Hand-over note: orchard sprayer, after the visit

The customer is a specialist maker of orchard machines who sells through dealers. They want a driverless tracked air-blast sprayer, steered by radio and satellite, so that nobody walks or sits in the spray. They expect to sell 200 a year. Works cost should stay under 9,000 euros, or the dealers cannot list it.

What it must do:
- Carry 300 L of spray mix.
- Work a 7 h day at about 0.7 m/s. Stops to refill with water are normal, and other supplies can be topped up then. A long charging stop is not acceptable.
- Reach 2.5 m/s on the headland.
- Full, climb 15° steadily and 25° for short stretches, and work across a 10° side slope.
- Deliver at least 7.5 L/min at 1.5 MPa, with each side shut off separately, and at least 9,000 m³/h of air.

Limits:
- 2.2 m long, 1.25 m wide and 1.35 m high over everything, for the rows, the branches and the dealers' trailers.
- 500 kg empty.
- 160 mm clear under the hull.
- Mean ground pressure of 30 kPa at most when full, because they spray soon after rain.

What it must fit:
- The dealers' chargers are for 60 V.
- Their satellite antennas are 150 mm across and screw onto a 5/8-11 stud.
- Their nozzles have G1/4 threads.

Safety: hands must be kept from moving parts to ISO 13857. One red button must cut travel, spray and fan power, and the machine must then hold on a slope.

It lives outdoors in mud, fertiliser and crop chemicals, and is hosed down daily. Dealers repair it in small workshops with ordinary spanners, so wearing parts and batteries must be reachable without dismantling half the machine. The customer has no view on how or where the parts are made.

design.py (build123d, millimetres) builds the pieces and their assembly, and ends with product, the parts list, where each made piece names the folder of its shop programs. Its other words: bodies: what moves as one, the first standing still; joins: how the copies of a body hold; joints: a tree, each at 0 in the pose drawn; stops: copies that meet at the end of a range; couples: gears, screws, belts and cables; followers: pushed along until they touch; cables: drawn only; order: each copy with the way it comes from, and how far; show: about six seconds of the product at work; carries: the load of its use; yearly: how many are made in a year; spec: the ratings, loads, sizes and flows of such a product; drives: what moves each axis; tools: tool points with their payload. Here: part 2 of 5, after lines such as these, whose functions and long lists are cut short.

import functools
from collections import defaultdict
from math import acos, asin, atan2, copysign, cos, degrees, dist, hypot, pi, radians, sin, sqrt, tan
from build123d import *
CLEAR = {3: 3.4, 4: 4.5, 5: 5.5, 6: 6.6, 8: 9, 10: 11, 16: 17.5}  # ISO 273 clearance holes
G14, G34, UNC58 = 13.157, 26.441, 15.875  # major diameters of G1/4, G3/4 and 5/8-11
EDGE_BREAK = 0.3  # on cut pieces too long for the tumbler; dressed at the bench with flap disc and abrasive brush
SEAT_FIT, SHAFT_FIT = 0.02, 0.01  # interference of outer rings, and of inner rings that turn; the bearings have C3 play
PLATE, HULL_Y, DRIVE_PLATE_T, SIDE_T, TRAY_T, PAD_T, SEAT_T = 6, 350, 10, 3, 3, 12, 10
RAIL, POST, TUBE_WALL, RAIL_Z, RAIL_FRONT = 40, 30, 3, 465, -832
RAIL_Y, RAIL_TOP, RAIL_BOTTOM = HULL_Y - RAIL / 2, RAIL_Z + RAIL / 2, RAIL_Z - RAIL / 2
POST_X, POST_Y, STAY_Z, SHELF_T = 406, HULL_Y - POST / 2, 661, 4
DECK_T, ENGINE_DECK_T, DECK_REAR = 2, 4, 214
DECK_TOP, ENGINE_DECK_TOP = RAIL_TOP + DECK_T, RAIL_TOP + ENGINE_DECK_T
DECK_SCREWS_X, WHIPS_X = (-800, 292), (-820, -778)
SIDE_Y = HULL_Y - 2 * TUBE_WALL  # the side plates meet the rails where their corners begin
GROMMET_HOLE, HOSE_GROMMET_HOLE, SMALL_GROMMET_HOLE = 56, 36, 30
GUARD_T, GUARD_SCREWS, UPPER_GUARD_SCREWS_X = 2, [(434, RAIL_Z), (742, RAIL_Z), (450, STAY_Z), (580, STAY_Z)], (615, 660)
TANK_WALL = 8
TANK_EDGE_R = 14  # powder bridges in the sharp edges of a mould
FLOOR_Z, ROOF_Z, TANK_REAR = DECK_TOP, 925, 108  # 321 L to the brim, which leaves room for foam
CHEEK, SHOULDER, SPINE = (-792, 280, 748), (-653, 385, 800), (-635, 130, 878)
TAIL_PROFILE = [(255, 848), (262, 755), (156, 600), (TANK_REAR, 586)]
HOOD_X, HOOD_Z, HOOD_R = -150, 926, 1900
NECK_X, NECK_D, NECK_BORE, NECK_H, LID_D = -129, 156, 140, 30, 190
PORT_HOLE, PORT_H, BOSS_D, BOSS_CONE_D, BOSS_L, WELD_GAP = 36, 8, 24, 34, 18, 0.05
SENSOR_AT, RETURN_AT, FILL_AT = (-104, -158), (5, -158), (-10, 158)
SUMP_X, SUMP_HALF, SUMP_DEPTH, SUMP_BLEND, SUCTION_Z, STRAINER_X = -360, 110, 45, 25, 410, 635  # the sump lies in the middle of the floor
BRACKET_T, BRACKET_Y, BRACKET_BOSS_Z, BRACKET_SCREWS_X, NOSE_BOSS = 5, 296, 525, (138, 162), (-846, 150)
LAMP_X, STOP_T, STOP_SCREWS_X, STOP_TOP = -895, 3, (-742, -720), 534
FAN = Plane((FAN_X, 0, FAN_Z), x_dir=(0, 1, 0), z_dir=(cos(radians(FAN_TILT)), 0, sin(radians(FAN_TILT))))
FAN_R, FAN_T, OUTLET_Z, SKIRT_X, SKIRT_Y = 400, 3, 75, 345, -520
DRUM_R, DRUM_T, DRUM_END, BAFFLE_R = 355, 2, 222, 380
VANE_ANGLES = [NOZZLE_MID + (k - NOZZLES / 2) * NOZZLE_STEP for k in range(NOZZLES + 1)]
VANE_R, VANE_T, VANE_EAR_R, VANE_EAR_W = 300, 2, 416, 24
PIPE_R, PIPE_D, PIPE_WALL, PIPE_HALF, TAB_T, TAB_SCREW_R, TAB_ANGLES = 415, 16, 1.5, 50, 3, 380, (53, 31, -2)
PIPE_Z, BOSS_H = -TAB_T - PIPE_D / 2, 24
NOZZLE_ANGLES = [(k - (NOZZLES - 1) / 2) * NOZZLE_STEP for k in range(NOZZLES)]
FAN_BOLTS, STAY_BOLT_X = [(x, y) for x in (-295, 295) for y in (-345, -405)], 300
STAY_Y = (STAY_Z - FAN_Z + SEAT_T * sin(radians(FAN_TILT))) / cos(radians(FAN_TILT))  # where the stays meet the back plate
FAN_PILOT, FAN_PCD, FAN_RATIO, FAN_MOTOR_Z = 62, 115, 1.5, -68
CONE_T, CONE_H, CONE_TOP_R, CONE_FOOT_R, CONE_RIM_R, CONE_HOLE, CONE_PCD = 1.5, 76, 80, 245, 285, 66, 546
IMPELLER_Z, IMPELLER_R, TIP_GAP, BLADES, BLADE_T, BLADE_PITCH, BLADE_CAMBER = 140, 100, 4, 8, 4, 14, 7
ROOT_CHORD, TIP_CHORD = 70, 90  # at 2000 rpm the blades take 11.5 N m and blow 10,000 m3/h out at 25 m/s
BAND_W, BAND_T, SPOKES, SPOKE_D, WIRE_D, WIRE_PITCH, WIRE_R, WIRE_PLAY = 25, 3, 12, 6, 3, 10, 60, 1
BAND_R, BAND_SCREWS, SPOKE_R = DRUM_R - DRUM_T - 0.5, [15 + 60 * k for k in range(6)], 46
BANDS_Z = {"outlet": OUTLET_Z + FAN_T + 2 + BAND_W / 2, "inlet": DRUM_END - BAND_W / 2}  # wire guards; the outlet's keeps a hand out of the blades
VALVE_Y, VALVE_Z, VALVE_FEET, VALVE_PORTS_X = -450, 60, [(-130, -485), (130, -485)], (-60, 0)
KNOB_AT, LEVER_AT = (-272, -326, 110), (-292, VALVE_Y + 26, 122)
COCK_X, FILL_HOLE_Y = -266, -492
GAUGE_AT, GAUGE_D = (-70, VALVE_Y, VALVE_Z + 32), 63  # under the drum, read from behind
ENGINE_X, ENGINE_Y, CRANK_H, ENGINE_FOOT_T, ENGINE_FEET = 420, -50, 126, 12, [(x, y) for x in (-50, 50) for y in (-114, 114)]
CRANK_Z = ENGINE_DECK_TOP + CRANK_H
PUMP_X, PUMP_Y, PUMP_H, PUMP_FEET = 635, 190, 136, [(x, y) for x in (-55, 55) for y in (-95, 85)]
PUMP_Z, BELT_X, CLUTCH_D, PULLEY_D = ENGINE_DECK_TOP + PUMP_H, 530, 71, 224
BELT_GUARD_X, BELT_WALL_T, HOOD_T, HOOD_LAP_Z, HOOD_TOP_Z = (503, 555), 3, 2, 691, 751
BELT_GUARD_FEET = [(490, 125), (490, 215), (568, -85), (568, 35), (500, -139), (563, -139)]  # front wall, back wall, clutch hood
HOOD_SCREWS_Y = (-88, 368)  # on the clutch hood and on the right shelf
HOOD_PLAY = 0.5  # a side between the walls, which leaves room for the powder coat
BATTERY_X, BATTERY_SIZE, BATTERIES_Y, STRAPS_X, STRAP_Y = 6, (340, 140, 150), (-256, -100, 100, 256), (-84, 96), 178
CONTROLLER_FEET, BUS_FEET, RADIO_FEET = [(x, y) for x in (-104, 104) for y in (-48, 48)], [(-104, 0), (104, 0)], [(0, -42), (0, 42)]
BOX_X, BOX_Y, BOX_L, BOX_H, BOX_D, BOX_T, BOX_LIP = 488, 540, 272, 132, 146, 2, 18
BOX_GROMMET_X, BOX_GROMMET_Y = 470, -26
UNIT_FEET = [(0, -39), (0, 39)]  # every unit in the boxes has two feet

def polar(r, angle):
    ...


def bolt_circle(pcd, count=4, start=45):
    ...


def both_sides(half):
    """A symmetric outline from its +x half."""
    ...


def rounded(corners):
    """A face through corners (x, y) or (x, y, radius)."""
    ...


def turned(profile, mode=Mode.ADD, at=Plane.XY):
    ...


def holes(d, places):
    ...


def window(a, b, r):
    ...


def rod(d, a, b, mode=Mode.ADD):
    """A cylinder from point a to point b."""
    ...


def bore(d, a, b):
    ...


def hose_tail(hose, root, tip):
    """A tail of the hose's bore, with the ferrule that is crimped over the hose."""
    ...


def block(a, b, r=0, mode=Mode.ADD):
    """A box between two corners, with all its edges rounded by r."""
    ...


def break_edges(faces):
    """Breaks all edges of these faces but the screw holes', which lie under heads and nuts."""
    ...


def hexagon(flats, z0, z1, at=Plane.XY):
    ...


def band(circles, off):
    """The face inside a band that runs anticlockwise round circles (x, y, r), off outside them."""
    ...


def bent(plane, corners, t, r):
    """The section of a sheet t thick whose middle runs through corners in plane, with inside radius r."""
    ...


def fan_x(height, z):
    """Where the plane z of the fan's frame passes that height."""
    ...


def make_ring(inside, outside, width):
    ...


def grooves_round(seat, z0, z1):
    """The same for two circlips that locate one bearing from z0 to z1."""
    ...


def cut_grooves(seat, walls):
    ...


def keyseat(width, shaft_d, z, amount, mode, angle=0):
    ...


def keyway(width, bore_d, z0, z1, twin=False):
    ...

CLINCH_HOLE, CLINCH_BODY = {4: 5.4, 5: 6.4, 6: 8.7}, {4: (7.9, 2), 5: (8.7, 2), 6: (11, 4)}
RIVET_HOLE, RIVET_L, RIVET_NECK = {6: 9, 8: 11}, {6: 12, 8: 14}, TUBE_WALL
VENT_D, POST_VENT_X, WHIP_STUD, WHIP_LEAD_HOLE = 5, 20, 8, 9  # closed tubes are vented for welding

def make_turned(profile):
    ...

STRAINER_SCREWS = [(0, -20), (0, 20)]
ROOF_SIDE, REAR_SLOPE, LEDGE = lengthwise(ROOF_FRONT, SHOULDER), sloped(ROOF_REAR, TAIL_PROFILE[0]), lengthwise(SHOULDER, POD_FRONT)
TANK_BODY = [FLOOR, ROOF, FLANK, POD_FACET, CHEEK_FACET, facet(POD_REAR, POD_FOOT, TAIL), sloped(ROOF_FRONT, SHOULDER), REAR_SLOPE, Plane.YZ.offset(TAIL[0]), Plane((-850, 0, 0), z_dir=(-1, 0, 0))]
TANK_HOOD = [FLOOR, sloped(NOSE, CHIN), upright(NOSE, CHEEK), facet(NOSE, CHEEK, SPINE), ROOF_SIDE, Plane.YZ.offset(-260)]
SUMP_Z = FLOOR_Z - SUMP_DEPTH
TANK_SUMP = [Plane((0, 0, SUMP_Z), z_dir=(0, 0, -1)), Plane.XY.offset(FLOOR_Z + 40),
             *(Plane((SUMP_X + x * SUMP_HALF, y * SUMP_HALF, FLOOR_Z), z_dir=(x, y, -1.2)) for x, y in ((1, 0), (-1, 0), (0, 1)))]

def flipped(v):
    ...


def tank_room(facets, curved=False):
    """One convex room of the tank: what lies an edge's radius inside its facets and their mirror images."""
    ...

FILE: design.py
@functools.cache
def tank_kernel():
    top, knee, corner = (Vector(p) for p in TAIL_PROFILE[1:])
    with BuildPart() as inside:
        add([tank_room(TANK_BODY + [ROOF_SIDE]), tank_room(TANK_BODY + [LEDGE]), tank_room(TANK_HOOD, curved=True), tank_room(TANK_SUMP)])
        with BuildSketch(Plane.XZ):  # the tail overhangs the generator
            add(rounded([tuple(2 * top - knee)[:2], tuple(knee)[:2], (corner.X, corner.Y, 10), (corner.X, 400), (2 * top.X, 400)]))
            offset(amount=TANK_EDGE_R, kind=Kind.INTERSECTION)
        extrude(amount=550, both=True, mode=Mode.SUBTRACT)
        brim = inside.edges().filter_by(lambda edge: (edge.center() - Vector(SUMP_X, 0, FLOOR_Z + TANK_EDGE_R)).length < SUMP_HALF)
        fillet(brim.filter_by_position(Axis.Z, FLOOR_Z, FLOOR_Z + 2 * TANK_EDGE_R), SUMP_BLEND + TANK_EDGE_R)
    return inside.part.solid()


@functools.cache
def tank_inside():
    return tank_kernel().offset_3d(None, TANK_EDGE_R - TANK_WALL)


@functools.cache
def tank_skin():
    """The outside of the tank, which is the mould's cavity."""
    return tank_kernel().offset_3d(None, TANK_EDGE_R)


HOOD_ANGLE = asin((LAMP_X - HOOD_X) / HOOD_R)
LAMP_SEAT = Plane((LAMP_X, 0, HOOD_Z - HOOD_R * (1 - cos(HOOD_ANGLE))), x_dir=(cos(HOOD_ANGLE), 0, -sin(HOOD_ANGLE)), z_dir=(sin(HOOD_ANGLE), 0, cos(HOOD_ANGLE)))
TANK_PORTS = [Plane((*at, ROOF_Z)) for at in (SENSOR_AT, RETURN_AT, FILL_AT)] + [Plane((SUMP_X, 0, SUMP_Z), x_dir=(1, 0, 0), z_dir=(0, 0, -1))]
TANK_BOSSES = [*(Plane((TANK_REAR, side * BRACKET_Y, BRACKET_BOSS_Z), z_dir=(1, 0, 0)) for side in (-1, 1)),
               *(Plane((NOSE_BOSS[0], side * NOSE_BOSS[1], FLOOR_Z), z_dir=(0, 0, -1)) for side in (-1, 1)), LAMP_SEAT]


BOSS_CONE_H = (BOSS_CONE_D - BOSS_D) / 2


def make_tank():
    with BuildPart() as part:
        add(tank_skin())
        add(tank_inside(), mode=Mode.SUBTRACT)
        bore(NECK_D, (NECK_X, 0, ROOF_Z), (NECK_X, 0, ROOF_Z - TANK_WALL))
        for d, seats in ((PORT_HOLE, TANK_PORTS), (BOSS_D, TANK_BOSSES)):
            for seat in seats:
                bore(d, seat.offset(2).origin, seat.offset(-TANK_WALL - 3).origin)
        for seat in TANK_BOSSES:  # conical seats for the spin welds
            turned([(0, 1), (BOSS_CONE_D / 2 + 1, 1), (BOSS_D / 2, -BOSS_CONE_H), (0, -BOSS_CONE_H)], Mode.SUBTRACT, seat)
    return part.part


BASKET_SINK, SEAL_BORE, SEAL_FREE, SEAL_T = 3, 146, 4, 3  # the lid squeezes its seal by a quarter on the neck's rim


def make_filler_neck():
    r = NECK_D / 2
    return make_turned([(NECK_BORE / 2, NECK_H - BASKET_SINK), (SEAL_BORE / 2, NECK_H - BASKET_SINK), (SEAL_BORE / 2, NECK_H), (r, NECK_H), (r, 3), (r + 12, 3), (r + 12, 0), (r - WELD_GAP, 0), (r - WELD_GAP, -12, 1), (NECK_BORE / 2, -12)])


def make_tank_port():
    return make_turned([(G34 / 2, PORT_H, 0.5), (23, PORT_H, 2), (23, 0), (PORT_HOLE / 2 - WELD_GAP, 0), (PORT_HOLE / 2 - WELD_GAP, -10, 1), (G34 / 2, -10)])


def make_tank_boss():  # it is spun and pressed into its seat until its head lies flush
    r = BOSS_D / 2 - WELD_GAP
    return make_turned([(4, 0), (r + BOSS_CONE_H, 0), (r, -BOSS_CONE_H), (r, -BOSS_L, 1), (0, -BOSS_L), (0, -15), (4, -15)])


def make_lid():
    """z = 0 is the rim of the neck."""
    with BuildPart() as part:
        with BuildSketch(Plane.XZ):
            add(rounded([(NECK_D / 2, -26), (LID_D / 2 - 2, -26), (LID_D / 2 - 4, 10, 7), (52, 12), (48, 19, 3), (0, 20), (0, 16), (45, 15), (49, SEAL_T), (NECK_D / 2, SEAL_T)]))
        revolve(axis=Axis.Z)
        for x, y in bolt_circle(LID_D - 10, 18):  # grip ribs
            rod(10, (x, y, -26), (x, y, 2))
        bore(3, 10, 21)  # breather
    return part.part


def make_basket():
    r = NECK_BORE / 2 - 0.3
    with BuildPart() as part:
        turned([(0, -190), (60, -190), (r, -6), (r, 0), (SEAL_BORE / 2 - 0.5, 0), (SEAL_BORE / 2 - 0.5, 2), (r - 2, 2), (r - 2, -6), (58, -188), (0, -188)])
        with Locations((0, 0, -125)), PolarLocations(62, 8):
            Box(20, 26, 100, mode=Mode.SUBTRACT)  # windows of the mesh
    return part.part


def port_fitting(tail):
    """A G3/4 nipple under a hexagon; z = 0 is the port's face."""
    rod(G34, -14, 0)
    hexagon(30, 0, 8)
    if tail:
        hose_tail("return", 8, 8 + tail)


def make_agitator():  # the bypass returns through a drop tube and stirs the tank
    with BuildPart() as part:
        port_fitting(22)
        rod(18, -360, -14)
        rod(24, -395, -350)
        bore(10, -395, 30)
    return part.part


EJECTOR_H = 52


def make_ejector():
    """The pump's jet draws fresh water in through the side branch, which is capped between fillings."""
    with BuildPart() as part:
        port_fitting(EJECTOR_H - 8)
        rod(30, 8, 30)
        rod(22, 18, (-44, 0, 18))
        rod(27, (-40, 0, 18), (-56, 0, 18))
        rod(25, -130, -14)  # venturi
        turned([(0, EJECTOR_H), (5, EJECTOR_H), (2, 24), (9, 24), (9, 8), (4, -10), (10, -130), (0, -130)], Mode.SUBTRACT)
        bore(12, 17, (-50, 0, 17))
    return part.part


def make_level_sensor():
    with BuildPart() as part:
        rod(G34, -14, 0)
        turned([(0, 0), (19, 0), (19, 24, 3), (0, 24)])
        rod(10, -400, -14)  # probe
    return part.part


SUCTION_WAY, PICKUP_L, PICKUP_Z = 16, 48, SUMP_Z - PORT_H - SUCTION_Z


def make_pickup():  # an elbow, screwed into the sump from below
    with BuildPart() as part:
        port_fitting(0)
        rod(26, 8, PICKUP_Z + 13)
        hose_tail("suction", PICKUP_Z, (PICKUP_L, 0, PICKUP_Z))
        bore(SUCTION_WAY + 2, -14, PICKUP_Z + 9)
        bore(SUCTION_WAY, PICKUP_Z, (PICKUP_L, 0, PICKUP_Z))
    return part.part


LINE_Z, DRAIN_X = SUCTION_Z - RAIL_TOP, -64
STRAINER_IN, STRAINER_OUT, DRAIN_LEVER_AT = (-116, 0, LINE_Z), (0, -58, LINE_Z), (DRAIN_X, 26, LINE_Z)


def make_strainer():
    """It hangs under the engine deck. Its cock joins the tank to the pump, shuts it off so that the bowl may be opened, or drains it."""
    with BuildPart() as part:
        block((-12, -30, LINE_Z), (12, 30, 0), 2)
        turned([(0, LINE_Z + 24), (32, LINE_Z + 24, 6), (32, LINE_Z - 20), (38, LINE_Z - 20), (38, LINE_Z - 38), (31, LINE_Z - 38), (28, LINE_Z - 125, 8), (0, LINE_Z - 125)])
        rod(30, LINE_Z, (DRAIN_X - 28, 0, LINE_Z))
        rod(44, (DRAIN_X, -DRAIN_LEVER_AT[1], LINE_Z), DRAIN_LEVER_AT)
        rod(10, DRAIN_LEVER_AT, (DRAIN_X, DRAIN_LEVER_AT[1] + 8, LINE_Z))
        rod(24, (DRAIN_X, 0, LINE_Z), (DRAIN_X, 0, LINE_Z - 55))
        for tip in (STRAINER_IN, STRAINER_OUT):
            hose_tail("suction", LINE_Z, tip)
        bore(50, LINE_Z + 12, LINE_Z - 120)
        for tip in (STRAINER_IN, STRAINER_OUT):
            bore(SUCTION_WAY, LINE_Z, tip)
        bore(SUCTION_WAY, (DRAIN_X, 0, LINE_Z - 22), (DRAIN_X, 0, LINE_Z - 55))  # the cock's plug stands toward the pump
        for x, y in STRAINER_SCREWS:
            bore(6, (x, y, 0), (x, y, -14))
    return part.part


def make_cable_clip():
    with BuildPart() as part:
        block((-12.5, -12.5, WELD_GAP), (12.5, 12.5, 2))
        block((-8, -8, WELD_GAP), (8, 8, 12), 1.5)
        bore(7, (-8, 0, CLIP_LIFT), (8, 0, CLIP_LIFT))
        block((-8, -1.7, CLIP_LIFT), (8, 1.7, 12), mode=Mode.SUBTRACT)  # the lead snaps in and out here
    return part.part


CLIP_LIFT = 6


def on_facet(plane, x, z, lift=0):
    """The point of a facet on the left side at x and z, lifted off it."""
    n, o = plane.z_dir, plane.origin
    return flipped(Vector(x, o.Y - (n.X * (x - o.X) + n.Z * (z - o.Z)) / n.Y, z) + n * lift)


DECK_SCREWS, BRACKET_SCREWS = ([(x, side * y) for x in xs for side in (-1, 1)] for xs, y in ((DECK_SCREWS_X, RAIL_Y), (BRACKET_SCREWS_X, BRACKET_Y)))


def make_tank_deck():  # it lifts off with the tank and opens the battery bay
    with BuildPart() as part:
        with BuildSketch():
            half = [(-862, 225, 10), (RAIL_FRONT, 270, 10), (RAIL_FRONT, SIDE_Y, 5), (DECK_SCREWS_X[1] + 12, SIDE_Y, 5), (DECK_SCREWS_X[1] + 12, RAIL_Y - 9, 5), (DECK_REAR, RAIL_Y - 9, 5)]
            add(rounded(half + [(x, -y, r) for x, y, r in reversed(half)]))
            holes(CLEAR[6], DECK_SCREWS + BRACKET_SCREWS)
            holes(CLEAR[8], [(NOSE_BOSS[0], side * NOSE_BOSS[1]) for side in (-1, 1)])
            holes(18, [(x, -RAIL_Y) for x in WHIPS_X])
            window((SUMP_X - SUMP_HALF - 10, -SUMP_HALF - 10), (SUMP_X + SUMP_HALF + 10, SUMP_HALF + 10), 15)
        extrude(amount=DECK_T)
        break_edges(part.faces().filter_by(Plane.XY))
    return part.part


BRACKET_SECTION = (Plane.XZ, [(BRACKET_T / 2, BRACKET_BOSS_Z - FLOOR_Z + 16), (BRACKET_T / 2, BRACKET_T / 2), (72, BRACKET_T / 2)], BRACKET_T, 6)


def make_tank_bracket():
    """It holds the tank's rear down; the slots let the tank grow with heat, and the bosses in its nose take the thrust."""
    with BuildPart() as part:
        extrude(bent(*BRACKET_SECTION), 25, both=True)
        with BuildSketch(Plane.YZ):
            with Locations((0, BRACKET_BOSS_Z - FLOOR_Z)):
                SlotOverall(13, CLEAR[8])
        extrude(amount=BRACKET_T, mode=Mode.SUBTRACT)
        with BuildSketch():
            with Locations(*[(x - TANK_REAR, 0) for x in BRACKET_SCREWS_X]):
                SlotOverall(15, CLEAR[6])
        extrude(amount=BRACKET_T, mode=Mode.SUBTRACT)
    return part.part


CHEEK_ANGLE = atan2(SHOULDER[1] - CHEEK[1], SHOULDER[0] - CHEEK[0])
STOP_Y = HULL_Y + STOP_T / 2
STOP_KNEE = CHEEK[0] + (STOP_Y - CHEEK[1] - (STOP_T / 2 + 2) / cos(CHEEK_ANGLE)) / tan(CHEEK_ANGLE)


def stop_section(side):
    dx, dy = polar(58, degrees(CHEEK_ANGLE))
    return Plane.XY, [(STOP_SCREWS_X[0] - 12, side * STOP_Y), (STOP_KNEE, side * STOP_Y), (STOP_KNEE + dx, side * (STOP_Y + dy))], STOP_T, 4


def make_tank_stop(side):
    """Screwed to the rail and bent out along the tank's cheek, it guides the tank onto its seat."""
    with BuildPart() as part:
        extrude(Pos(0, 0, RAIL_Z - 14) * bent(*stop_section(side)), STOP_TOP - RAIL_Z + 14, dir=(0, 0, 1))
        with Locations(Pos(STOP_KNEE, side * STOP_Y, RAIL_Z + 14) * Rot(0, 0, side * degrees(CHEEK_ANGLE)) * Pos(6, 0)):
            Box(100, 100, 100, align=(Align.MAX, Align.CENTER, Align.MIN), mode=Mode.SUBTRACT)
        for x in STOP_SCREWS_X:
            bore(CLEAR[6], (x, side * HULL_Y, RAIL_Z), (x, side * (HULL_Y + STOP_T), RAIL_Z))
    return part.part


LAMP_HALF, LAMP_H = 38, 30
LAMP_SECTION = (Plane.YZ, both_sides([(LAMP_HALF + 1, LAMP_H + 14), (LAMP_HALF + 1, 1)]), 2, 2)


def make_lamp_bracket():
    y = LAMP_HALF + 1
    with BuildPart() as part:
        extrude(bent(*LAMP_SECTION), 26, both=True)
        bore(CLEAR[8], 0, 2)
        bore(CLEAR[6], (0, -y - 1, LAMP_H), (0, y + 1, LAMP_H))
    return part.part


def make_lamp():
    """Work lamp with camera under a visor; it turns about the y axis in its bracket."""
    with BuildPart() as part:
        block((-34, -LAMP_HALF, -18), (34, LAMP_HALF, 18), 5)
        extrude(Plane.XZ * rounded([(-20, 16), (-20, 21), (-42, 21), (-72, -2), (-70, -5), (-41, 16)]), LAMP_HALF - 6, both=True)
        for y in (-18, 18):
            rod(26, (-34, y, -2), (-38, y, -2))
        bore(CLEAR[6], (0, -LAMP_HALF, 0), (0, LAMP_HALF, 0))
    return part.part


def make_whip():
    return make_turned([(0, -RIVET_L[WHIP_STUD]), (WHIP_STUD / 2, -RIVET_L[WHIP_STUD]), (WHIP_STUD / 2, 0), (7.5, 0), (7.5, 24), (5.5, 28), (4.5, 100, 2), (0, 100)])


# ======================================================================== fan unit
def both_halves(angles):
    return [a for angle in angles for a in (180 - angle, angle)]


CONE_SCREWS = bolt_circle(CONE_PCD, 12, 15)
STAY_BOLTS = [(side * STAY_BOLT_X, STAY_Y) for side in (-1, 1)]
HOSE_HOLES = [(x, VALVE_Y) for x in VALVE_PORTS_X] + [(COCK_X, FILL_HOLE_Y)]
TAB_SCREWS = [polar(TAB_SCREW_R, a) for a in both_halves(TAB_ANGLES)]


def make_back_plate():
    shoulder = -sqrt(FAN_R ** 2 - SKIRT_X ** 2)
    with BuildPart() as part:
        with BuildSketch():
            Circle(FAN_R)
            add(rounded(both_sides([(SKIRT_X, shoulder), (SKIRT_X, SKIRT_Y, 15)])))
            holes(FAN_PILOT + 0.6, [(0, 0)])
            holes(CLEAR[8], bolt_circle(FAN_PCD) + STAY_BOLTS)
            holes(CLEAR[10], FAN_BOLTS)
            holes(CLINCH_HOLE[6], TAB_SCREWS + CONE_SCREWS + VALVE_FEET)
            holes(HOSE_GROMMET_HOLE, HOSE_HOLES)
        extrude(amount=FAN_T)
        break_edges(part.faces().filter_by(Plane.XY))
    return part.part


def make_outlet_ring():
    with BuildPart() as part:
        add(make_ring(2 * (DRUM_R - DRUM_T), 2 * FAN_R, FAN_T))
        break_edges(part.faces().filter_by(Plane.XY))
    return part.part


def make_vane():
    with BuildPart() as part:
        with BuildSketch():
            tip = VANE_EAR_R + VANE_EAR_W / 2
            add(rounded([(VANE_R, FAN_T), (FAN_R, FAN_T), (tip, OUTLET_Z - VANE_EAR_W + 4, 20), (tip, OUTLET_Z, 10), (VANE_R + 30, OUTLET_Z, 20), (VANE_R, OUTLET_Z - 30, 20)]))
            holes(CLEAR[6], [(VANE_EAR_R, OUTLET_Z - VANE_EAR_W / 2)])
        extrude(amount=VANE_T / 2, both=True)
    return part.part


def make_rolled(r, t, width, arc=360):
    """A strip rolled to the outside radius r, lying about the +x axis."""
    with BuildPart() as part:
        with BuildSketch(Plane.XZ.rotated((0, 0, -arc / 2))):
            with Locations((r - t / 2, width / 2)):
                Rectangle(t, width)
        revolve(axis=Axis.Z, revolution_arc=arc)
    return part.part


SHROUD = (FAN_R - 6, VANE_T, OUTLET_Z - FAN_T, 180 + 2 * VANE_ANGLES[0] - 0.4)  # shuts the outlet toward the ground
BAFFLE = (BAFFLE_R, VANE_T, OUTLET_Z - FAN_T, 180 - 2 * VANE_ANGLES[-1] - 0.4)  # parts the two sides at the top
DRUM = (DRUM_R, DRUM_T, DRUM_END - OUTLET_Z - FAN_T, 360)
GUARD_BAND = (BAND_R, BAND_T, BAND_W, 360)
SHROUD_DRAIN_D = 20  # half a hole against the back plate, at the tilted shell's lowest point, lets rain and wash water out


def make_shroud():
    with BuildPart() as part:
        add(make_rolled(*SHROUD))
        bore(SHROUD_DRAIN_D, (DRUM_R, 0, 0), (FAN_R, 0, 0))
    return part.part


def make_baffle():
    return make_rolled(*BAFFLE)


DRUM_HOLES = [(CLEAR[6], angle, z - OUTLET_Z - FAN_T) for z in BANDS_Z.values() for angle in BAND_SCREWS]
BAND_HOLES = [(CLINCH_HOLE[6], angle, BAND_W / 2) for angle in BAND_SCREWS]


def make_screwed_ring(ring, screw_holes):
    with BuildPart() as part:
        add(make_rolled(*ring))
        for d, angle, z in screw_holes:
            bore(d, (*polar(ring[0] - 8, angle), z), (*polar(ring[0] + 2, angle), z))
    return part.part


def make_drum():
    with BuildPart() as part:
        add(make_screwed_ring(DRUM, DRUM_HOLES))
        chamfer(part.edges().group_by(Axis.Z)[-1], EDGE_BREAK)  # the inlet's rim; the other is welded
    return part.part


def make_guard_band():
    return make_screwed_ring(GUARD_BAND, BAND_HOLES)


SPOKE_L = BAND_R - BAND_T - SPOKE_R - 0.2


def make_guard_spoke():
    with BuildPart() as part:
        Cylinder(SPOKE_D / 2, SPOKE_L, align=(Align.CENTER, Align.CENTER, Align.MIN))
    return part.part


def make_guard_disc():
    return make_ring(6, 2 * (WIRE_R - WIRE_D / 2 - WIRE_PLAY), 2)


# The wire's first and last turns close up to the disc and to the band, so that no slot is wider than 7.
# ISO 13857 asks 20 of distance behind such a slot; the blades lie 38 behind one guard and 71 behind the other.
WIRE_END, WIRE_CLOSE = BAND_R - BAND_T - WIRE_D / 2 - WIRE_PLAY, (WIRE_PITCH - WIRE_D - WIRE_PLAY) / 2
WIRE_STEPS = [WIRE_CLOSE] * 2 + [WIRE_PITCH / 2] * round((WIRE_END - WIRE_R - 4 * WIRE_CLOSE) / (WIRE_PITCH / 2)) + [WIRE_CLOSE] * 2
WIRE_RADII = [WIRE_R + sum(WIRE_STEPS[:k]) + gain / 2 for k, gain in enumerate(WIRE_STEPS)]


def make_guard_spiral():
    """Half turns, each of which ends one step further from the middle than it began."""
    start = WIRE_R
    with BuildPart() as part:
        for r in WIRE_RADII:
            centre = start - copysign(r, start)
            with BuildSketch(Plane.XZ):
                with Locations((start, 0)):
                    Circle(WIRE_D / 2)
            revolve(axis=Axis((centre, 0, 0), (0, 0, 1)), revolution_arc=180, clean=False)
            start = 2 * centre - start
    return part.part


# The cone is screwed to the back plate and clamped on the bearing housing's nose. It braces the spindle, which then tilts at over 50 Hz and turns at 33.
CONE_INSIDE = [(CONE_HOLE / 2, 0), (CONE_TOP_R, 0, 20), (CONE_FOOT_R, CONE_H, 30), (CONE_RIM_R, CONE_H)]  # z runs toward the back plate


def make_air_cone():
    shift = CONE_T * tan(atan2(CONE_H, CONE_FOOT_R - CONE_TOP_R) / 2)
    outside = [(CONE_RIM_R, CONE_H - CONE_T), (CONE_FOOT_R + shift, CONE_H - CONE_T, 30 - CONE_T), (CONE_TOP_R + shift, -CONE_T, 20 + CONE_T), (CONE_HOLE / 2, -CONE_T)]
    with BuildPart() as part:
        with BuildSketch(Plane.XZ):
            add(rounded(CONE_INSIDE + outside))
        revolve(axis=Axis.Z)
        for x, y in CONE_SCREWS:
            bore(CLEAR[6], (x, y, CONE_H - 5), (x, y, CONE_H))
    return part.part


FAN_SHAFT_D, FAN_BEARING_D, FAN_BEARING_W, FAN_BEARINGS_Z = 25, 52, 15, (0, 78)  # 6205
FAN_NOSE, FAN_FLANGE, FAN_HUB_START, FAN_HUB_END, FAN_KEYS = FAN_BEARINGS_Z[1] + FAN_BEARING_W, 13, 103, 178, [(8, FAN_SHAFT_D, 138), (8, FAN_SHAFT_D, -30)]
CONE_SEAT_Z, NOSE_THREAD, NOSE_PITCH, NOSE_END, RING_NUT_D, RING_NUT_H = FAN_T + CONE_H, 65, 2, FAN_NOSE + 6, 85, 12  # KM 13
NOSE_RELIEF = (62, CONE_SEAT_Z, CONE_SEAT_Z + 4)
FAN_HOUSING = [((FAN_BEARING_D - SEAT_FIT) / 2, 0, 0.6), (FAN_PILOT / 2, 0, 0.5), (FAN_PILOT / 2, FAN_T), (70, FAN_T, 0.5), (70, FAN_FLANGE), (39, FAN_FLANGE, 3), (39, CONE_SEAT_Z, 0.5),
               (NOSE_THREAD / 2, CONE_SEAT_Z), (NOSE_THREAD / 2, NOSE_END, 1.5), ((FAN_BEARING_D - SEAT_FIT) / 2, NOSE_END, 0.8)]
FAN_GROOVES = grooves_round(FAN_BEARING_D, FAN_BEARINGS_Z[1], FAN_NOSE)
SEAT_R, SLIP_R, TIGHT_R = FAN_SHAFT_D / 2, FAN_SHAFT_D / 2 - 0.02, (FAN_SHAFT_D + SHAFT_FIT) / 2
FAN_SHAFT = [(0, -56), (SLIP_R, -56, 1), (SLIP_R, -0.5), (TIGHT_R, 0), (TIGHT_R, FAN_BEARING_W), (15.5, FAN_BEARING_W, 0.4), (15.5, FAN_BEARINGS_Z[1], 0.4), (TIGHT_R, FAN_BEARINGS_Z[1]),
             (TIGHT_R, FAN_NOSE), (SLIP_R, FAN_NOSE + 0.5), (SLIP_R, FAN_HUB_END - 1, 1), (8, FAN_HUB_END - 1), (8, FAN_HUB_END + 29, 1.3), (0, FAN_HUB_END + 29)]
FAN_SPACER = [(r, z, 0.3) for r, z in ((SEAT_R + 0.05, 0), (16.5, 0), (16.5, FAN_HUB_START - FAN_NOSE), (SEAT_R + 0.05, FAN_HUB_START - FAN_NOSE))]
IMPELLER_HUB = [(SEAT_R, FAN_HUB_START, 0.8), (27, FAN_HUB_START), (29, IMPELLER_Z - 5, 4), (IMPELLER_R - 10, IMPELLER_Z - 5, 4), (IMPELLER_R - 8.5, IMPELLER_Z - 36),
                (IMPELLER_R - 0.8, IMPELLER_Z - 36), (IMPELLER_R, IMPELLER_Z), (IMPELLER_R - 0.8, IMPELLER_Z + 36), (IMPELLER_R - 8.5, IMPELLER_Z + 36), (IMPELLER_R - 10, IMPELLER_Z + 5, 4),
                (29, IMPELLER_Z + 5, 4), (28, FAN_HUB_END), (SEAT_R, FAN_HUB_END, 0.8)]


def make_fan_housing():
    d, z0, z1 = NOSE_RELIEF
    with BuildPart() as part:
        turned(FAN_HOUSING)
        turned([(d / 2, z0), (NOSE_THREAD / 2, z0), (NOSE_THREAD / 2, z1), (d / 2, z1)], Mode.SUBTRACT)
        cut_grooves(FAN_BEARING_D, FAN_GROOVES)
        for x, y in bolt_circle(FAN_PCD):
            bore(CLEAR[8], (x, y, FAN_T), (x, y, FAN_FLANGE))
    return part.part


def make_ring_nut():
    with BuildPart() as part:
        with BuildSketch():
            Circle(RING_NUT_D / 2)
            Circle(NOSE_THREAD / 2, mode=Mode.SUBTRACT)
            with PolarLocations(RING_NUT_D / 2, 4):
                Rectangle(6, 7, mode=Mode.SUBTRACT)
        extrude(amount=RING_NUT_H)
    return part.part


def make_fan_shaft():
    with BuildPart() as part:
        turned(FAN_SHAFT)
        for width, shaft, z in FAN_KEYS:
            keyseat(width, shaft, z, 10, Mode.SUBTRACT)
    return part.part


BALANCE_HOLES = bolt_circle(156, 12, 15)  # the welded impeller is balanced to G6.3 (120 g mm) with screws and washers in these


def make_impeller_hub():
    with BuildPart() as part:
        turned(IMPELLER_HUB)
        keyway(8, FAN_SHAFT_D, FAN_HUB_START, FAN_HUB_END)
        for x, y in BALANCE_HOLES:
            bore(6, (x, y, FAN_HUB_START), (x, y, FAN_HUB_END))
    return part.part


def make_fan_spacer():
    return make_turned(FAN_SPACER)


def make_impeller_washer():
    return make_ring(CLEAR[16], 50, PLATE)


BLADE_SECTION = (Plane.YZ, both_sides([(80, -80 * tan(radians(BLADE_CAMBER))), (0, 0)]), BLADE_T, 8)


def make_blade():
    """x runs out from the shaft, y along the chord; one bend gives the camber."""
    drop, pitch = tan(radians(BLADE_CAMBER)), radians(BLADE_PITCH)

    def on_circle(r, y, pick):
        return sqrt(r * r - pick((y * cos(pitch) - (z - abs(y) * drop) * sin(pitch)) ** 2 for z in (-BLADE_T / 2, BLADE_T / 2))), y

    root = [on_circle(IMPELLER_R + 0.1, y, min) for y in (-ROOT_CHORD / 2, 0, ROOT_CHORD / 2)]
    tip = [on_circle(DRUM_R - DRUM_T - TIP_GAP, y, max) for y in (TIP_CHORD / 2, 0, -TIP_CHORD / 2)]
    with BuildPart() as part:
        extrude(bent(*BLADE_SECTION), DRUM_R)
        with BuildSketch():
            with BuildLine():
                ThreePointArc(*root)
                Line(root[2], tip[0])
                ThreePointArc(*tip)
                Line(tip[2], root[0])
            make_face()
        extrude(amount=20, both=True, mode=Mode.INTERSECT)
    return part.part


# The bought fan drive: a bevel gearbox with a hollow output under an upright brushless motor
FAN_MOTOR = FAN.location * Plane((0, 0, FAN_MOTOR_Z), x_dir=(1, 0, 0), z_dir=(0, 1, 0)).location


def make_fan_gearbox():
    with BuildPart() as part:
        block((-58, -62, -124), (58, 52, 0), 8)
        rod(132, (0, 44, FAN_MOTOR_Z), (0, 58, FAN_MOTOR_Z))
        rod(80, -132, -124)
        bore(44, 0, -100)  # the gears' room
        bore(90, -100, -84)
        bore(30, (0, 0, FAN_MOTOR_Z), (0, 58, FAN_MOTOR_Z))
        for x, y in bolt_circle(FAN_PCD):
            bore(8, (x, y, 0), (x, y, -16))
    return part.part

def make_fan_gear_output():
    with BuildPart() as part:
        turned([(SEAT_R, -1, 0.8), (21.95, -1), (21.95, -84.1), (44, -84.1), (44, -99.9), (0, -99.9), (0, -58), (SEAT_R, -58)])
        keyway(8, FAN_SHAFT_D, -58, -1)
    return part.part


def make_fan_motor():
    with BuildPart() as part:
        turned([(10, 58), (57, 58), (57, 172), (10, 172), (10, 162), (36, 162), (36, 68), (10, 68)])
        with Locations((0, 0, 115)), PolarLocations(59, 12):
            Box(7, 5, 114)
        block((-54, -22, 80), (-80, 22, 130), 3)  # terminal box
    return part.part


def make_fan_motor_cap():
    return make_turned([(11, 172), (64, 172), (64, 204, 6), (30, 212), (0, 212), (0, 180), (11, 180)])


def make_fan_rotor():
    return make_turned([(0, 23), (14, 23), (14, 57.9), (9.95, 57.9), (9.95, 68.1), (35, 72), (35, 158), (9.95, 161.9), (9.95, 178), (0, 178)])


# ======================================================================== spray line
PIPE_PORT = 8


def make_spray_pipe():
    with BuildPart() as part:
        with BuildSketch(Plane.XZ.rotated((0, 0, -PIPE_HALF))):
            with Locations((PIPE_R, 0)):
                Circle(PIPE_D / 2)
                Circle(PIPE_D / 2 - PIPE_WALL, mode=Mode.SUBTRACT)
        revolve(axis=Axis.Z, revolution_arc=2 * PIPE_HALF)
        for angle in NOZZLE_ANGLES:
            bore(PIPE_PORT, (*polar(PIPE_R, angle), 0), (*polar(PIPE_R, angle), PIPE_D))
    return part.part


PIPE_BORE = PIPE_D / 2 - PIPE_WALL - 0.2
NOZZLE_BOSS = [(2.5, -2), (PIPE_PORT / 2 - 0.1, -2, 0.3), (PIPE_PORT / 2 - 0.1, 0), (5.5, 0), (10, 5), (10, BOSS_H, 0.8), (0, BOSS_H)]
PIPE_SOCKET = [(4, -4), (PIPE_BORE, -4, 0.5), (PIPE_BORE, 0), (10, 0, 1), (10, BOSS_H, 0.8), (0, BOSS_H)]
PIPE_PLUG = [(0, -4), (PIPE_BORE, -4, 0.5), (PIPE_BORE, 0), (PIPE_D / 2, 0), (PIPE_D / 2, 4, 1), (0, 4)]
G14_CORE, G14_DEPTH, G14_DRILLED = 11.8, 11, 15


def make_g14_boss(profile):
    with BuildPart() as part:
        turned([(0, profile[0][1])] + profile[1:])
        bore(G14, BOSS_H, BOSS_H - G14_DEPTH)
        turned([(0, BOSS_H), (G14_CORE / 2, BOSS_H), (G14_CORE / 2, BOSS_H - G14_DRILLED), (0, BOSS_H - G14_DRILLED - G14_CORE / 2 * tan(radians(20)))], Mode.SUBTRACT)
        bore(2 * profile[0][0], profile[0][1], BOSS_H)
    return part.part


def make_nozzle_boss():
    return make_g14_boss(NOZZLE_BOSS)


def make_pipe_socket():
    return make_g14_boss(PIPE_SOCKET)


def make_pipe_plug():
    return make_turned(PIPE_PLUG)


def make_pipe_tab():
    with BuildPart() as part:
        with BuildSketch():
            add(rounded([(TAB_SCREW_R - 12, -12, 5), (PIPE_R + 9, -12, 5), (PIPE_R + 9, 12, 5), (TAB_SCREW_R - 12, 12, 5)]))
            holes(CLEAR[6], [(TAB_SCREW_R, 0)])
        extrude(amount=-TAB_T)
    return part.part


NOZZLE_Z = 39  # from the boss's face to the jet


def make_nozzle_stem():
    with BuildPart() as part:
        turned([(0, -9), (G14 / 2, -9), (G14 / 2, 0), (8, 0), (8, NOZZLE_Z - 14), (10, NOZZLE_Z - 14), (10, NOZZLE_Z - 10), (5, NOZZLE_Z - 10), (5, NOZZLE_Z + 10), (10, NOZZLE_Z + 10), (10, NOZZLE_Z + 13), (0, NOZZLE_Z + 13)])
        hexagon(19, 0, 8)
        bore(5, -9, NOZZLE_Z + 4)
        bore(4, NOZZLE_Z, (6, 0, NOZZLE_Z))
    return part.part


def make_nozzle_head():
    """Swivel head with its screen and anti-drip valve under the cap; it sprays along +x."""
    with BuildPart() as part:
        rod(24, NOZZLE_Z - 10, NOZZLE_Z + 10)
        rod(16, (-15, 0, NOZZLE_Z), (20, 0, NOZZLE_Z))
        hexagon(20, 18, 25, Plane((0, 0, NOZZLE_Z), z_dir=(1, 0, 0)))
        turned([(0, 25), (10.5, 25), (10.5, 34, 2), (0, 34)], at=Plane((0, 0, NOZZLE_Z), z_dir=(1, 0, 0)))
        bore(10, NOZZLE_Z - 10, NOZZLE_Z + 10)
        bore(4, NOZZLE_Z, (31, 0, NOZZLE_Z))
        bore(1.2, NOZZLE_Z, (34, 0, NOZZLE_Z))
    return part.part


ELBOW_Z, ELBOW_L = 16, 34


def make_hose_elbow():
    with BuildPart() as part:
        rod(G14, -9, 0)
        block((-8, -8, 0), (8, 8, ELBOW_Z + 8), 1.5)
        hose_tail("section", ELBOW_Z, (ELBOW_L, 0, ELBOW_Z))
        bore(7, -9, ELBOW_Z + 3.5)
        bore(6, ELBOW_Z, (ELBOW_L, 0, ELBOW_Z))
    return part.part


SECTION_X, SECTION_OUT, FILL_OUT = 235, (300, -378, 48), (COCK_X, LEVER_AT[1] - 40, LEVER_AT[2] - 8)
VALVE_IN, VALVE_GLAND = ((x, VALVE_Y, z) for x, z in zip(VALVE_PORTS_X, (-30, 22)))


def make_valve_block():
    """Manifold with line filter, regulator, filling cock and a normally shut solenoid valve for each side."""
    y, z = VALVE_Y, VALVE_Z
    with BuildPart() as part:
        rod(38, (-275, y, z), (275, y, z))
        for x, foot in VALVE_FEET:
            block((x - 16, foot - 12, FAN_T), (x + 16, y + 12, FAN_T + 5))
            block((x - 12, y - 12, FAN_T), (x + 12, y + 12, z))
            bore(CLEAR[6], (x, foot, 0), (x, foot, 10))
        for side in (-1, 1):
            block((side * (SECTION_X - 30), y - 26, z - 28), (side * (SECTION_X + 40), y + 26, z + 28), 5)
            block((side * (SECTION_X - 30), y + 24, z - 30), (side * (SECTION_X + 38), y + 92, z + 32), 6)
            hose_tail("section", (side * SECTION_X, *SECTION_OUT[1:]), (side * SECTION_OUT[0], *SECTION_OUT[1:]))
        for x in VALVE_PORTS_X:
            rod(20, (x, y, VALVE_GLAND[2]), (x, y, z))
        hose_tail("pressure", (*VALVE_IN[:2], z), VALVE_IN)
        rod(56, (70, y, z), (70, y, z + 100))  # line filter
        rod(22, (*GAUGE_AT[:2], z), GAUGE_AT)  # gauge port behind the regulator, G1/4
        bore(G14, GAUGE_AT, (*GAUGE_AT[:2], GAUGE_AT[2] - G14_DEPTH))
        rod(30, (KNOB_AT[0] + 12, y, z + 36), (*KNOB_AT[:2], z + 33))
        rod(38, (*KNOB_AT[:2], z + 22), KNOB_AT)
        rod(36, (COCK_X, LEVER_AT[1], z), (COCK_X, LEVER_AT[1], z + 80))
        hose_tail("return", (COCK_X, *LEVER_AT[1:]), FILL_OUT)
        rod(14, (COCK_X, *LEVER_AT[1:]), LEVER_AT)
        rod(10, LEVER_AT, (LEVER_AT[0] - 8, *LEVER_AT[1:]))
        rod(12, KNOB_AT, (*KNOB_AT[:2], KNOB_AT[2] + 30))
    return part.part


def make_pressure_gauge():
    r = GAUGE_D / 2
    with BuildPart() as part:
        rod(G14, -9, 0)
        hexagon(17, 0, 12)
        turned([(0, 12), (r, 12, 2), (r, 36), (r + 2.5, 36), (r + 2.5, 42, 1.5), (r - 2.5, 42), (r - 2.5, 40), (0, 40)])
    return part.part


def make_regulator_knob():
    with BuildPart() as part:
        turned([(6.05, 0), (22, 0), (27, 14), (27, 40), (18, 54), (0, 54), (0, 30.1), (6.05, 30.1)])
        for x, y in bolt_circle(60, 8):
            bore(12, (x, y, 0), (x, y, 54))
    return part.part


def make_valve_lever():
    with BuildPart() as part:
        with BuildSketch():
            add(rounded([(-14, -12, 8), (34, -12), (66, -6, 4), (66, 6, 4), (38, 18, 20), (-14, 12, 8)]))
            Circle(5.05, mode=Mode.SUBTRACT)
        extrude(amount=8)
    return part.part


# ======================================================================== power bay
# The bought generator set; its origin lies on the crankshaft, in the middle of the crankcase
def make_engine():
    with BuildPart() as part:
        block((-68, -130, -CRANK_H), (68, 130, ENGINE_FOOT_T - CRANK_H), 3)
        block((-75, -95, 8 - CRANK_H), (75, 95, 100), 14)
        rod(204, (-125, 0, 0), (-70, 0, 0))  # blower housing
        with Locations(Plane((0, 0, 0), x_dir=(1, 0, 0), z_dir=(0, *polar(1, 22)))):  # the cylinder
            with Locations((0, 0, 165)):
                Box(84, 84, 190)
            with Locations(*[(0, 0, z) for z in range(130, 230, 14)]):
                Box(116, 108, 5)
        block((-122, 70, 70), (-45, 240, 132), 14)  # air cleaner
        block((-92, 145, -100), (8, 265, -8), 16)  # silencer in its heat shield, 70 from the belt's wall
        rod(28, (-25, 205, -10), (-25, 205, 45))
        rod(28, (-75, 260, -55), (-75, HULL_Y + 25 - ENGINE_Y, -55))  # the tailpipe ends outside the right rail
        bore(24, (-75, 260, -55), (-75, HULL_Y + 25 - ENGINE_Y, -55))
        block((-62, -140, 60), (60, 20, 102), 4)
        block((-155, -196, -10), (-22, -100, 102), 6)  # starter and regulator behind a screwed panel
        block((-125, -196, -60), (-22, -130, 10), 6)
        for x in (-108, -67):
            for z in (39, 79):
                rod(9, (x, -196, z), (x, -199, z))
        for x, y in ENGINE_FEET:
            bore(CLEAR[8], (x, y, -CRANK_H), (x, y, ENGINE_FOOT_T - CRANK_H))
        bore(20.1, (0, 0, 0), (75, 0, 0))
    return part.part


def make_engine_shield():
    """The shield over the air intake."""
    with BuildPart() as part:
        for y, inset in ((196, 0), (208, 9)):
            with BuildSketch(Plane.XZ.offset(y)):
                add(rounded([(-45, 8, 10), (-96, -62, 16), (-70, -108, 12), (-26, -100, 10), (-26, -20, 20)]))
                if inset:
                    offset(amount=-inset)
            extrude(amount=12 - inset / 2)
    return part.part


def make_engine_upright():
    with BuildPart() as part:
        with BuildSketch(Plane.XZ.offset(196)):
            add(rounded([(-178, -116), (-152, -116), (-152, 0), (-162, 0), (-162, 40), (-140, 40), (-140, 66), (-178, 66)]))
        extrude(amount=6)
    return part.part


def make_generator():
    with BuildPart() as part:
        turned([(0, 125), (95, 125), (95, 172, 8), (58, 172), (52, 200, 6), (0, 200)], at=Plane((0, 0, 0), z_dir=(-1, 0, 0)))
    return part.part


def make_fuel_tank():
    with BuildPart() as part:
        block((-136, -150, 102), (80, 30, 188), 24)
    return part.part


def make_fuel_cap():
    with BuildPart() as part:
        turned([(0, 0), (30, 0), (33, 6), (33, 18, 5), (0, 18)])
        for x, y in bolt_circle(72, 12):  # grip flutes
            bore(11, (x, y, 0), (x, y, 18))
    return part.part


def make_starter_box():
    with BuildPart() as part:
        block((-140, -200, 102), (-22, -151, 180), 5)
        rod(16, (-108, -200, 152), (-108, -205, 152))
        with Locations((-81, -200, 126)), GridLocations(10, 1, 10, 1):  # vents
            Box(6, 6, 12, mode=Mode.SUBTRACT)
    return part.part


def v_pulley(d, z):
    """The rim of a pulley of pitch diameter d for a section A belt, whose middle lies at z."""
    r = d / 2
    return [(r + 3, z - 10), (r + 3, z - 6.5), (r - 9, z - 2.5), (r - 9, z + 2.5), (r + 3, z + 6.5), (r + 3, z + 10)]


def make_engine_crank():
    """Crankshaft with its electromagnetic clutch pulley."""
    z = BELT_X - ENGINE_X
    return make_turned([(0, 0.1), (10, 0.1), (10, 78), (48, 78), (48, z - 12), (38, z - 12), *v_pulley(CLUTCH_D, z), (14, z + 10), (14, z + 12), (0, z + 12)])


def make_pump():
    """Crankcase of the three-plunger pump on its slotted base; the origin lies on the crankshaft."""
    with BuildPart() as part:
        block((-62, -70, -70), (62, 60, 62), 16)
        block((-50, -128, -32), (50, -60, 32), 4)
        rod(70, (-76, 0, 0), (70, 0, 0))
        rod(26, (0, 0, 60), (0, 0, 76))
        for x in (-55, 55):
            block((x - 15, -118, -PUMP_H), (x + 15, 108, 5 - PUMP_H))
            block((x - 6, -55, -PUMP_H), (x + 6, 45, -55))
        with BuildSketch(Plane.XY.offset(-PUMP_H)):
            with Locations(*PUMP_FEET):
                SlotOverall(28, CLEAR[8], rotation=90)
        extrude(amount=5, mode=Mode.SUBTRACT)
        bore(20.1, (-76, 0, 0), (50, 0, 0))
    return part.part


PUMP_IN, PUMP_OUT, PUMP_BYPASS = (0, -250, -45), (20, -334, 20), (-22, -292, 82)


def make_pump_head():
    """Brass head with six check valves, air vessel and pressure regulator."""
    with BuildPart() as part:
        block((-56, -190, -62), (56, -128, 42), 6)
        for x in (-36, 0, 36):
            hexagon(24, 42, 52, Plane((x, -159, 0)))
            hexagon(24, 0, 10, Plane((x, -190, -8), z_dir=(0, -1, 0)))
        hose_tail("suction", (0, -185, PUMP_IN[2]), PUMP_IN)
        rod(26, (20, -185, 26), (20, -300, 26))
        rod(40, (20, -292, -10), (20, -292, 88))
        rod(56, (20, -235, 20), (20, -235, 70))
        hose_tail("pressure", (20, -292, 20), PUMP_OUT)
        hose_tail("return", (20, -292, 20), PUMP_BYPASS)
    return part.part


def make_pump_crank():
    z = BELT_X - PUMP_X
    with BuildPart() as part:
        turned([(0, 49.9), (10, 49.9), (10, -80), (22, -80), (22, z + 4), (PULLEY_D / 2 - 16, z + 4), (PULLEY_D / 2 - 16, z + 10), *v_pulley(PULLEY_D, z)[::-1],
                (PULLEY_D / 2 - 16, z - 10), (PULLEY_D / 2 - 16, z - 4), (22, z - 4), (22, z - 10), (0, z - 10)])
        for x, y in bolt_circle(118, 5):
            bore(52, (x, y, z - 5), (x, y, z + 5))
    return part.part


def make_belt():
    pulleys = [(ENGINE_Y, CRANK_Z, CLUTCH_D / 2), (PUMP_Y, PUMP_Z, PULLEY_D / 2)]
    with BuildPart() as part:
        path = band(pulleys, 0).outer_wire()
        start, along = path.edges()[0] @ 0, path.edges()[0] % 0
        middle = Vector((ENGINE_Y + PUMP_Y) / 2, CRANK_Z)
        out = along.cross(Vector(0, 0, 1))
        section = Plane(start, x_dir=out if out.dot(start - middle) > 0 else -out, z_dir=along)
        sweep(section * rounded([(3, -6.5), (3, 6.5), (-5, 3.8), (-5, -3.8)]), path, is_frenet=False)
    return part.part


# The belt's guard: three walls and a hood over the clutch stay; with the long hood off, the belt passes the pulleys' ends
def wall_section(x, way):
    z = ENGINE_DECK_TOP + BELT_WALL_T / 2
    return Plane.XZ, [(x - way * BELT_WALL_T / 2, HOOD_TOP_Z), (x - way * BELT_WALL_T / 2, z), (x + way * 22, z)], BELT_WALL_T, 3


FRONT_WALL_SECTION, BACK_WALL_SECTION = wall_section(BELT_GUARD_X[0], -1), wall_section(BELT_GUARD_X[1], 1)
WALL_FOOT_Z = ENGINE_DECK_TOP + 9
WALL_TOP = [(316, WALL_FOOT_Z, 3), (316, 700, 3), (274, HOOD_TOP_Z - 1, 3), (127, HOOD_TOP_Z - 1, 3)]


def belt_wall(section, feet, before, after):
    y0, y1 = feet[0][1] - 15, feet[1][1] + 15
    with BuildPart() as part:
        extrude(bent(*section), 330, both=True)
        with BuildSketch(Plane.YZ):
            add(rounded([(y0, WALL_FOOT_Z), (y0, RAIL_TOP), (y1, RAIL_TOP), (y1, WALL_FOOT_Z), *before, *WALL_TOP, *after]))
        extrude(amount=PUMP_X, mode=Mode.INTERSECT)
        for x, y in feet:
            bore(CLEAR[6], (x, y, RAIL_TOP), (x, y, WALL_FOOT_Z))
        chamfer(part.edges().filter_by(Plane.YZ).filter_by_position(Axis.Z, WALL_FOOT_Z + 1, HOOD_TOP_Z), EDGE_BREAK)
    return part.part


def make_belt_front_wall():
    return belt_wall(FRONT_WALL_SECTION, BELT_GUARD_FEET[:2], [], [(8, 711, 3), (8, WALL_FOOT_Z, 3)])


def make_belt_back_wall():
    slot = [(PUMP_Y - 35, WALL_FOOT_Z, 3), (PUMP_Y - 35, PUMP_Z + 26, 20), (PUMP_Y + 35, PUMP_Z + 26, 20), (PUMP_Y + 35, WALL_FOOT_Z, 3)]
    return belt_wall(BACK_WALL_SECTION, BELT_GUARD_FEET[2:4], slot, [(-64, HOOD_LAP_Z - 4), (-113, HOOD_LAP_Z - 4, 5), (-113, WALL_FOOT_Z, 3)])


END_WALL_TOP = 693


def make_belt_end_wall():  # welded to the right rail and stay, it keeps fingers in the slotted panel off the pump's pulley
    x0, x1 = BELT_GUARD_X[0] - BELT_WALL_T, BELT_GUARD_X[1] + BELT_WALL_T
    with BuildPart() as part:
        with BuildSketch():
            add(rounded([(x0, RAIL_TOP), (x1, RAIL_TOP), (x1, END_WALL_TOP, 3), (x0, END_WALL_TOP, 3)]))
        extrude(amount=GUARD_T / 2, both=True)
    return part.part


SHELF_TOP = STAY_Z + POST / 2 + SHELF_T
CLUTCH_HOOD_SECTION = (Plane.YZ, [(-152, ENGINE_DECK_TOP + HOOD_T / 2), (-116, ENGINE_DECK_TOP + HOOD_T / 2), (-116, HOOD_LAP_Z - HOOD_T / 2), (-70, HOOD_LAP_Z - HOOD_T / 2)], HOOD_T, 2)
BELT_HOOD_SECTION = (Plane.YZ, [(-104, HOOD_LAP_Z + HOOD_T / 2), (-60, HOOD_LAP_Z + HOOD_T / 2), (125, HOOD_TOP_Z + HOOD_T / 2), (275, HOOD_TOP_Z + HOOD_T / 2),
                                (335, SHELF_TOP + HOOD_T / 2), (384, SHELF_TOP + HOOD_T / 2)], HOOD_T, 2)


def hood_strip(section):
    extrude(Pos(BELT_GUARD_X[0] + HOOD_PLAY, 0, 0) * bent(*section), BELT_GUARD_X[1] - BELT_GUARD_X[0] - 2 * HOOD_PLAY, dir=(1, 0, 0))


def make_clutch_hood():
    (x0, y), (x1, _) = BELT_GUARD_FEET[4:]
    with BuildPart() as part:
        hood_strip(CLUTCH_HOOD_SECTION)
        block((x0 - 9, y - 13, ENGINE_DECK_TOP), (x1 + 9, y + 13, ENGINE_DECK_TOP + HOOD_T))
        for x in (x0, x1):
            bore(CLEAR[6], (x, y, RAIL_TOP), (x, y, WALL_FOOT_Z))
        bore(CLINCH_HOLE[6], (BELT_X, HOOD_SCREWS_Y[0], HOOD_LAP_Z), (BELT_X, HOOD_SCREWS_Y[0], HOOD_LAP_Z - HOOD_T))
    return part.part


def make_belt_hood():
    with BuildPart() as part:
        hood_strip(BELT_HOOD_SECTION)
        for y in HOOD_SCREWS_Y:
            bore(CLEAR[6], (BELT_X, y, SHELF_TOP), (BELT_X, y, HOOD_TOP_Z))
        break_edges(part.faces().filter_by(Axis.X))
    return part.part


def make_guard():
    """The slotted panel over belt and pump."""
    with BuildPart() as part:
        with BuildSketch():
            add(rounded([(423, RAIL_BOTTOM, 4), (715, RAIL_BOTTOM, 20), (768, 345, 8), (fan_x(345, -26), 345, 8), (fan_x(486, -26), 486, 3),
                         (688, 486, 8), (688, 540, 8), (fan_x(540, -26), 540, 3), (fan_x(642, -26), 642, 4), (600, 642, 4), (600, 672, 4), (423, 672, 4)]))
            with Locations((560, 528)), GridLocations(60, 17, 4, 9):
                RectangleRounded(51, 9, 1, mode=Mode.SUBTRACT)
            with Locations((695, 579)), GridLocations(0, 17, 1, 3):
                RectangleRounded(22, 9, 1, mode=Mode.SUBTRACT)
            holes(CLEAR[6], GUARD_SCREWS)
        extrude(amount=GUARD_T / 2, both=True)
        break_edges(part.faces().filter_by(Plane.XY))
    return part.part


def make_upper_guard():
    with BuildPart() as part:
        with BuildSketch():
            add(rounded([(600, 648, 4), (fan_x(648, -14), 648, 4), (fan_x(822, -14), 822, 4), (600, 812, 14)]))
            holes(CLEAR[6], [(x, STAY_Z) for x in UPPER_GUARD_SCREWS_X])
        extrude(amount=GUARD_T / 2, both=True)
    return part.part


# ======================================================================== electrics
def make_battery():
    l, w, h = BATTERY_SIZE
    with BuildPart() as part:
        with BuildSketch():
            RectangleRounded(l, w, 5)
        extrude(amount=h)
        chamfer(part.edges().group_by(Axis.Z)[-1], 3)
        block((-l / 2 - 14, -18, 92), (-l / 2 + 2, 18, 118), 2)  # keyed socket
        block((-50, -30, h - 14), (50, 30, h + 6), 5, Mode.SUBTRACT)  # hand grip
        rod(12, (0, -31, h - 7), (0, 31, h - 7))
    return part.part


def make_battery_strap():
    with BuildPart() as part:
        with BuildSketch():
            RectangleRounded(36, 240, 6)
            Circle(CLEAR[8] / 2, mode=Mode.SUBTRACT)
        extrude(amount=PLATE)
    return part.part


def footed(size, feet, d, foot=3):
    """A unit's case on z = 0, with a flange that takes its screws."""
    l, w, h = size
    reach = [max(v / 2, max(abs(f[k]) for f in feet) + 1.3 * d) for k, v in enumerate((l, w))]
    block((-l / 2, -w / 2, 0), (l / 2, w / 2, h), 2)
    block((-reach[0], -reach[1], 0), (reach[0], reach[1], foot))
    for x, y in feet:
        bore(CLEAR[d], (x, y, 0), (x, y, foot))


# Outside diameters of the 60 V cables: 2 x 6, 2 x 10, 3 x 10, 1 x 25 and 1 x 4 mm2 of silicone cores; then sensor and bus leads
PACK_LEAD, TWIN_LEAD, PHASE_LEAD, MAIN_LEAD, MINUS_LEAD, HALL_LEAD, CAN_LEAD = 12, 16, 18, 10, 5, 7, 6
LID_H, GLAND_H, SIDE_GLAND_Y, SIDE_GLAND_Z = 50, 60, -52, 38
CONTROLLER_GLANDS = {"phases": (-70, -33, PHASE_LEAD), "hall": (-70, 0, HALL_LEAD), "supply": (-70, 33, TWIN_LEAD), "in": (70, 20, CAN_LEAD), "out": (70, -20, CAN_LEAD)}
BUS_GLANDS = {"fan": (-75, -25, TWIN_LEAD), "left": (-45, -25, TWIN_LEAD), "right": (-75, 25, TWIN_LEAD), "generator": (-15, -25, TWIN_LEAD),
              0: (15, -25, PACK_LEAD), 1: (45, -25, PACK_LEAD), 2: (75, -25, PACK_LEAD), 3: (75, 25, PACK_LEAD)}
BUS_SIDE_GLANDS = {"switched": (60, MAIN_LEAD), "minus": (38, MINUS_LEAD), "feed": (16, MAIN_LEAD)}


def glands(places):
    for x, y, lead in places.values():
        rod(lead + 8, (x, y, LID_H), (x, y, GLAND_H))


def make_controller():
    with BuildPart() as part:
        footed((180, 120, 44), CONTROLLER_FEET, 6)
        with Locations((0, 0, 50)), GridLocations(1, 12, 1, 10):
            Box(90, 3, 14)
        for end in (-1, 1):  # sealed terminal covers: power and hall sensor in front, bus leads behind
            block((end * 53, -52, 40), (end * 87, 52, LID_H), 2)
        glands(CONTROLLER_GLANDS)
    return part.part


def make_bus_block():  # bars and fuses lie in a sealed case
    with BuildPart() as part:
        footed((180, 84, LID_H), BUS_FEET, 6)
        glands(BUS_GLANDS)
        for x, lead in BUS_SIDE_GLANDS.values():
            rod(lead + 8, (x, 0, SIDE_GLAND_Z), (x, SIDE_GLAND_Y, SIDE_GLAND_Z))
    return part.part


def make_unit(size, feet=UNIT_FEET, d=5):
    with BuildPart() as part:
        footed(size, feet, d)
    return part.part


def make_contactor():
    with BuildPart() as part:
        footed((40, 50, 8), UNIT_FEET, 5)
        rod(54, 3, 66)
        for y in (-14, 14):
            rod(10, (0, y, 66), (0, y, 78))
    return part.part


BOX_SECTION = (Plane.XZ, both_sides([((BOX_L - BOX_T) / 2, 0), ((BOX_L - BOX_T) / 2, BOX_T / 2 - BOX_D)]), BOX_T, 2)
WALL_SECTION = (Plane.YZ, [((BOX_H - BOX_T) / 2, BOX_T - BOX_D), ((BOX_H - BOX_T) / 2, -BOX_T / 2), (BOX_H / 2 - BOX_LIP, -BOX_T / 2)], BOX_T, 2)


def box_back(screws, standoffs, grommet):
    t = BOX_T
    with BuildPart() as part:
        extrude(bent(*BOX_SECTION), BOX_H / 2, both=True)
        for d, places in ((CLINCH_HOLE[5], screws), (4.2, standoffs), (GROMMET_HOLE, [(grommet, BOX_GROMMET_Y)])):
            for place in places:
                bore(d, (*place, -BOX_D), (*place, t - BOX_D))
    return part.part


def around(at, places):
    return [(at[0] + x, at[1] + y) for x, y in places]
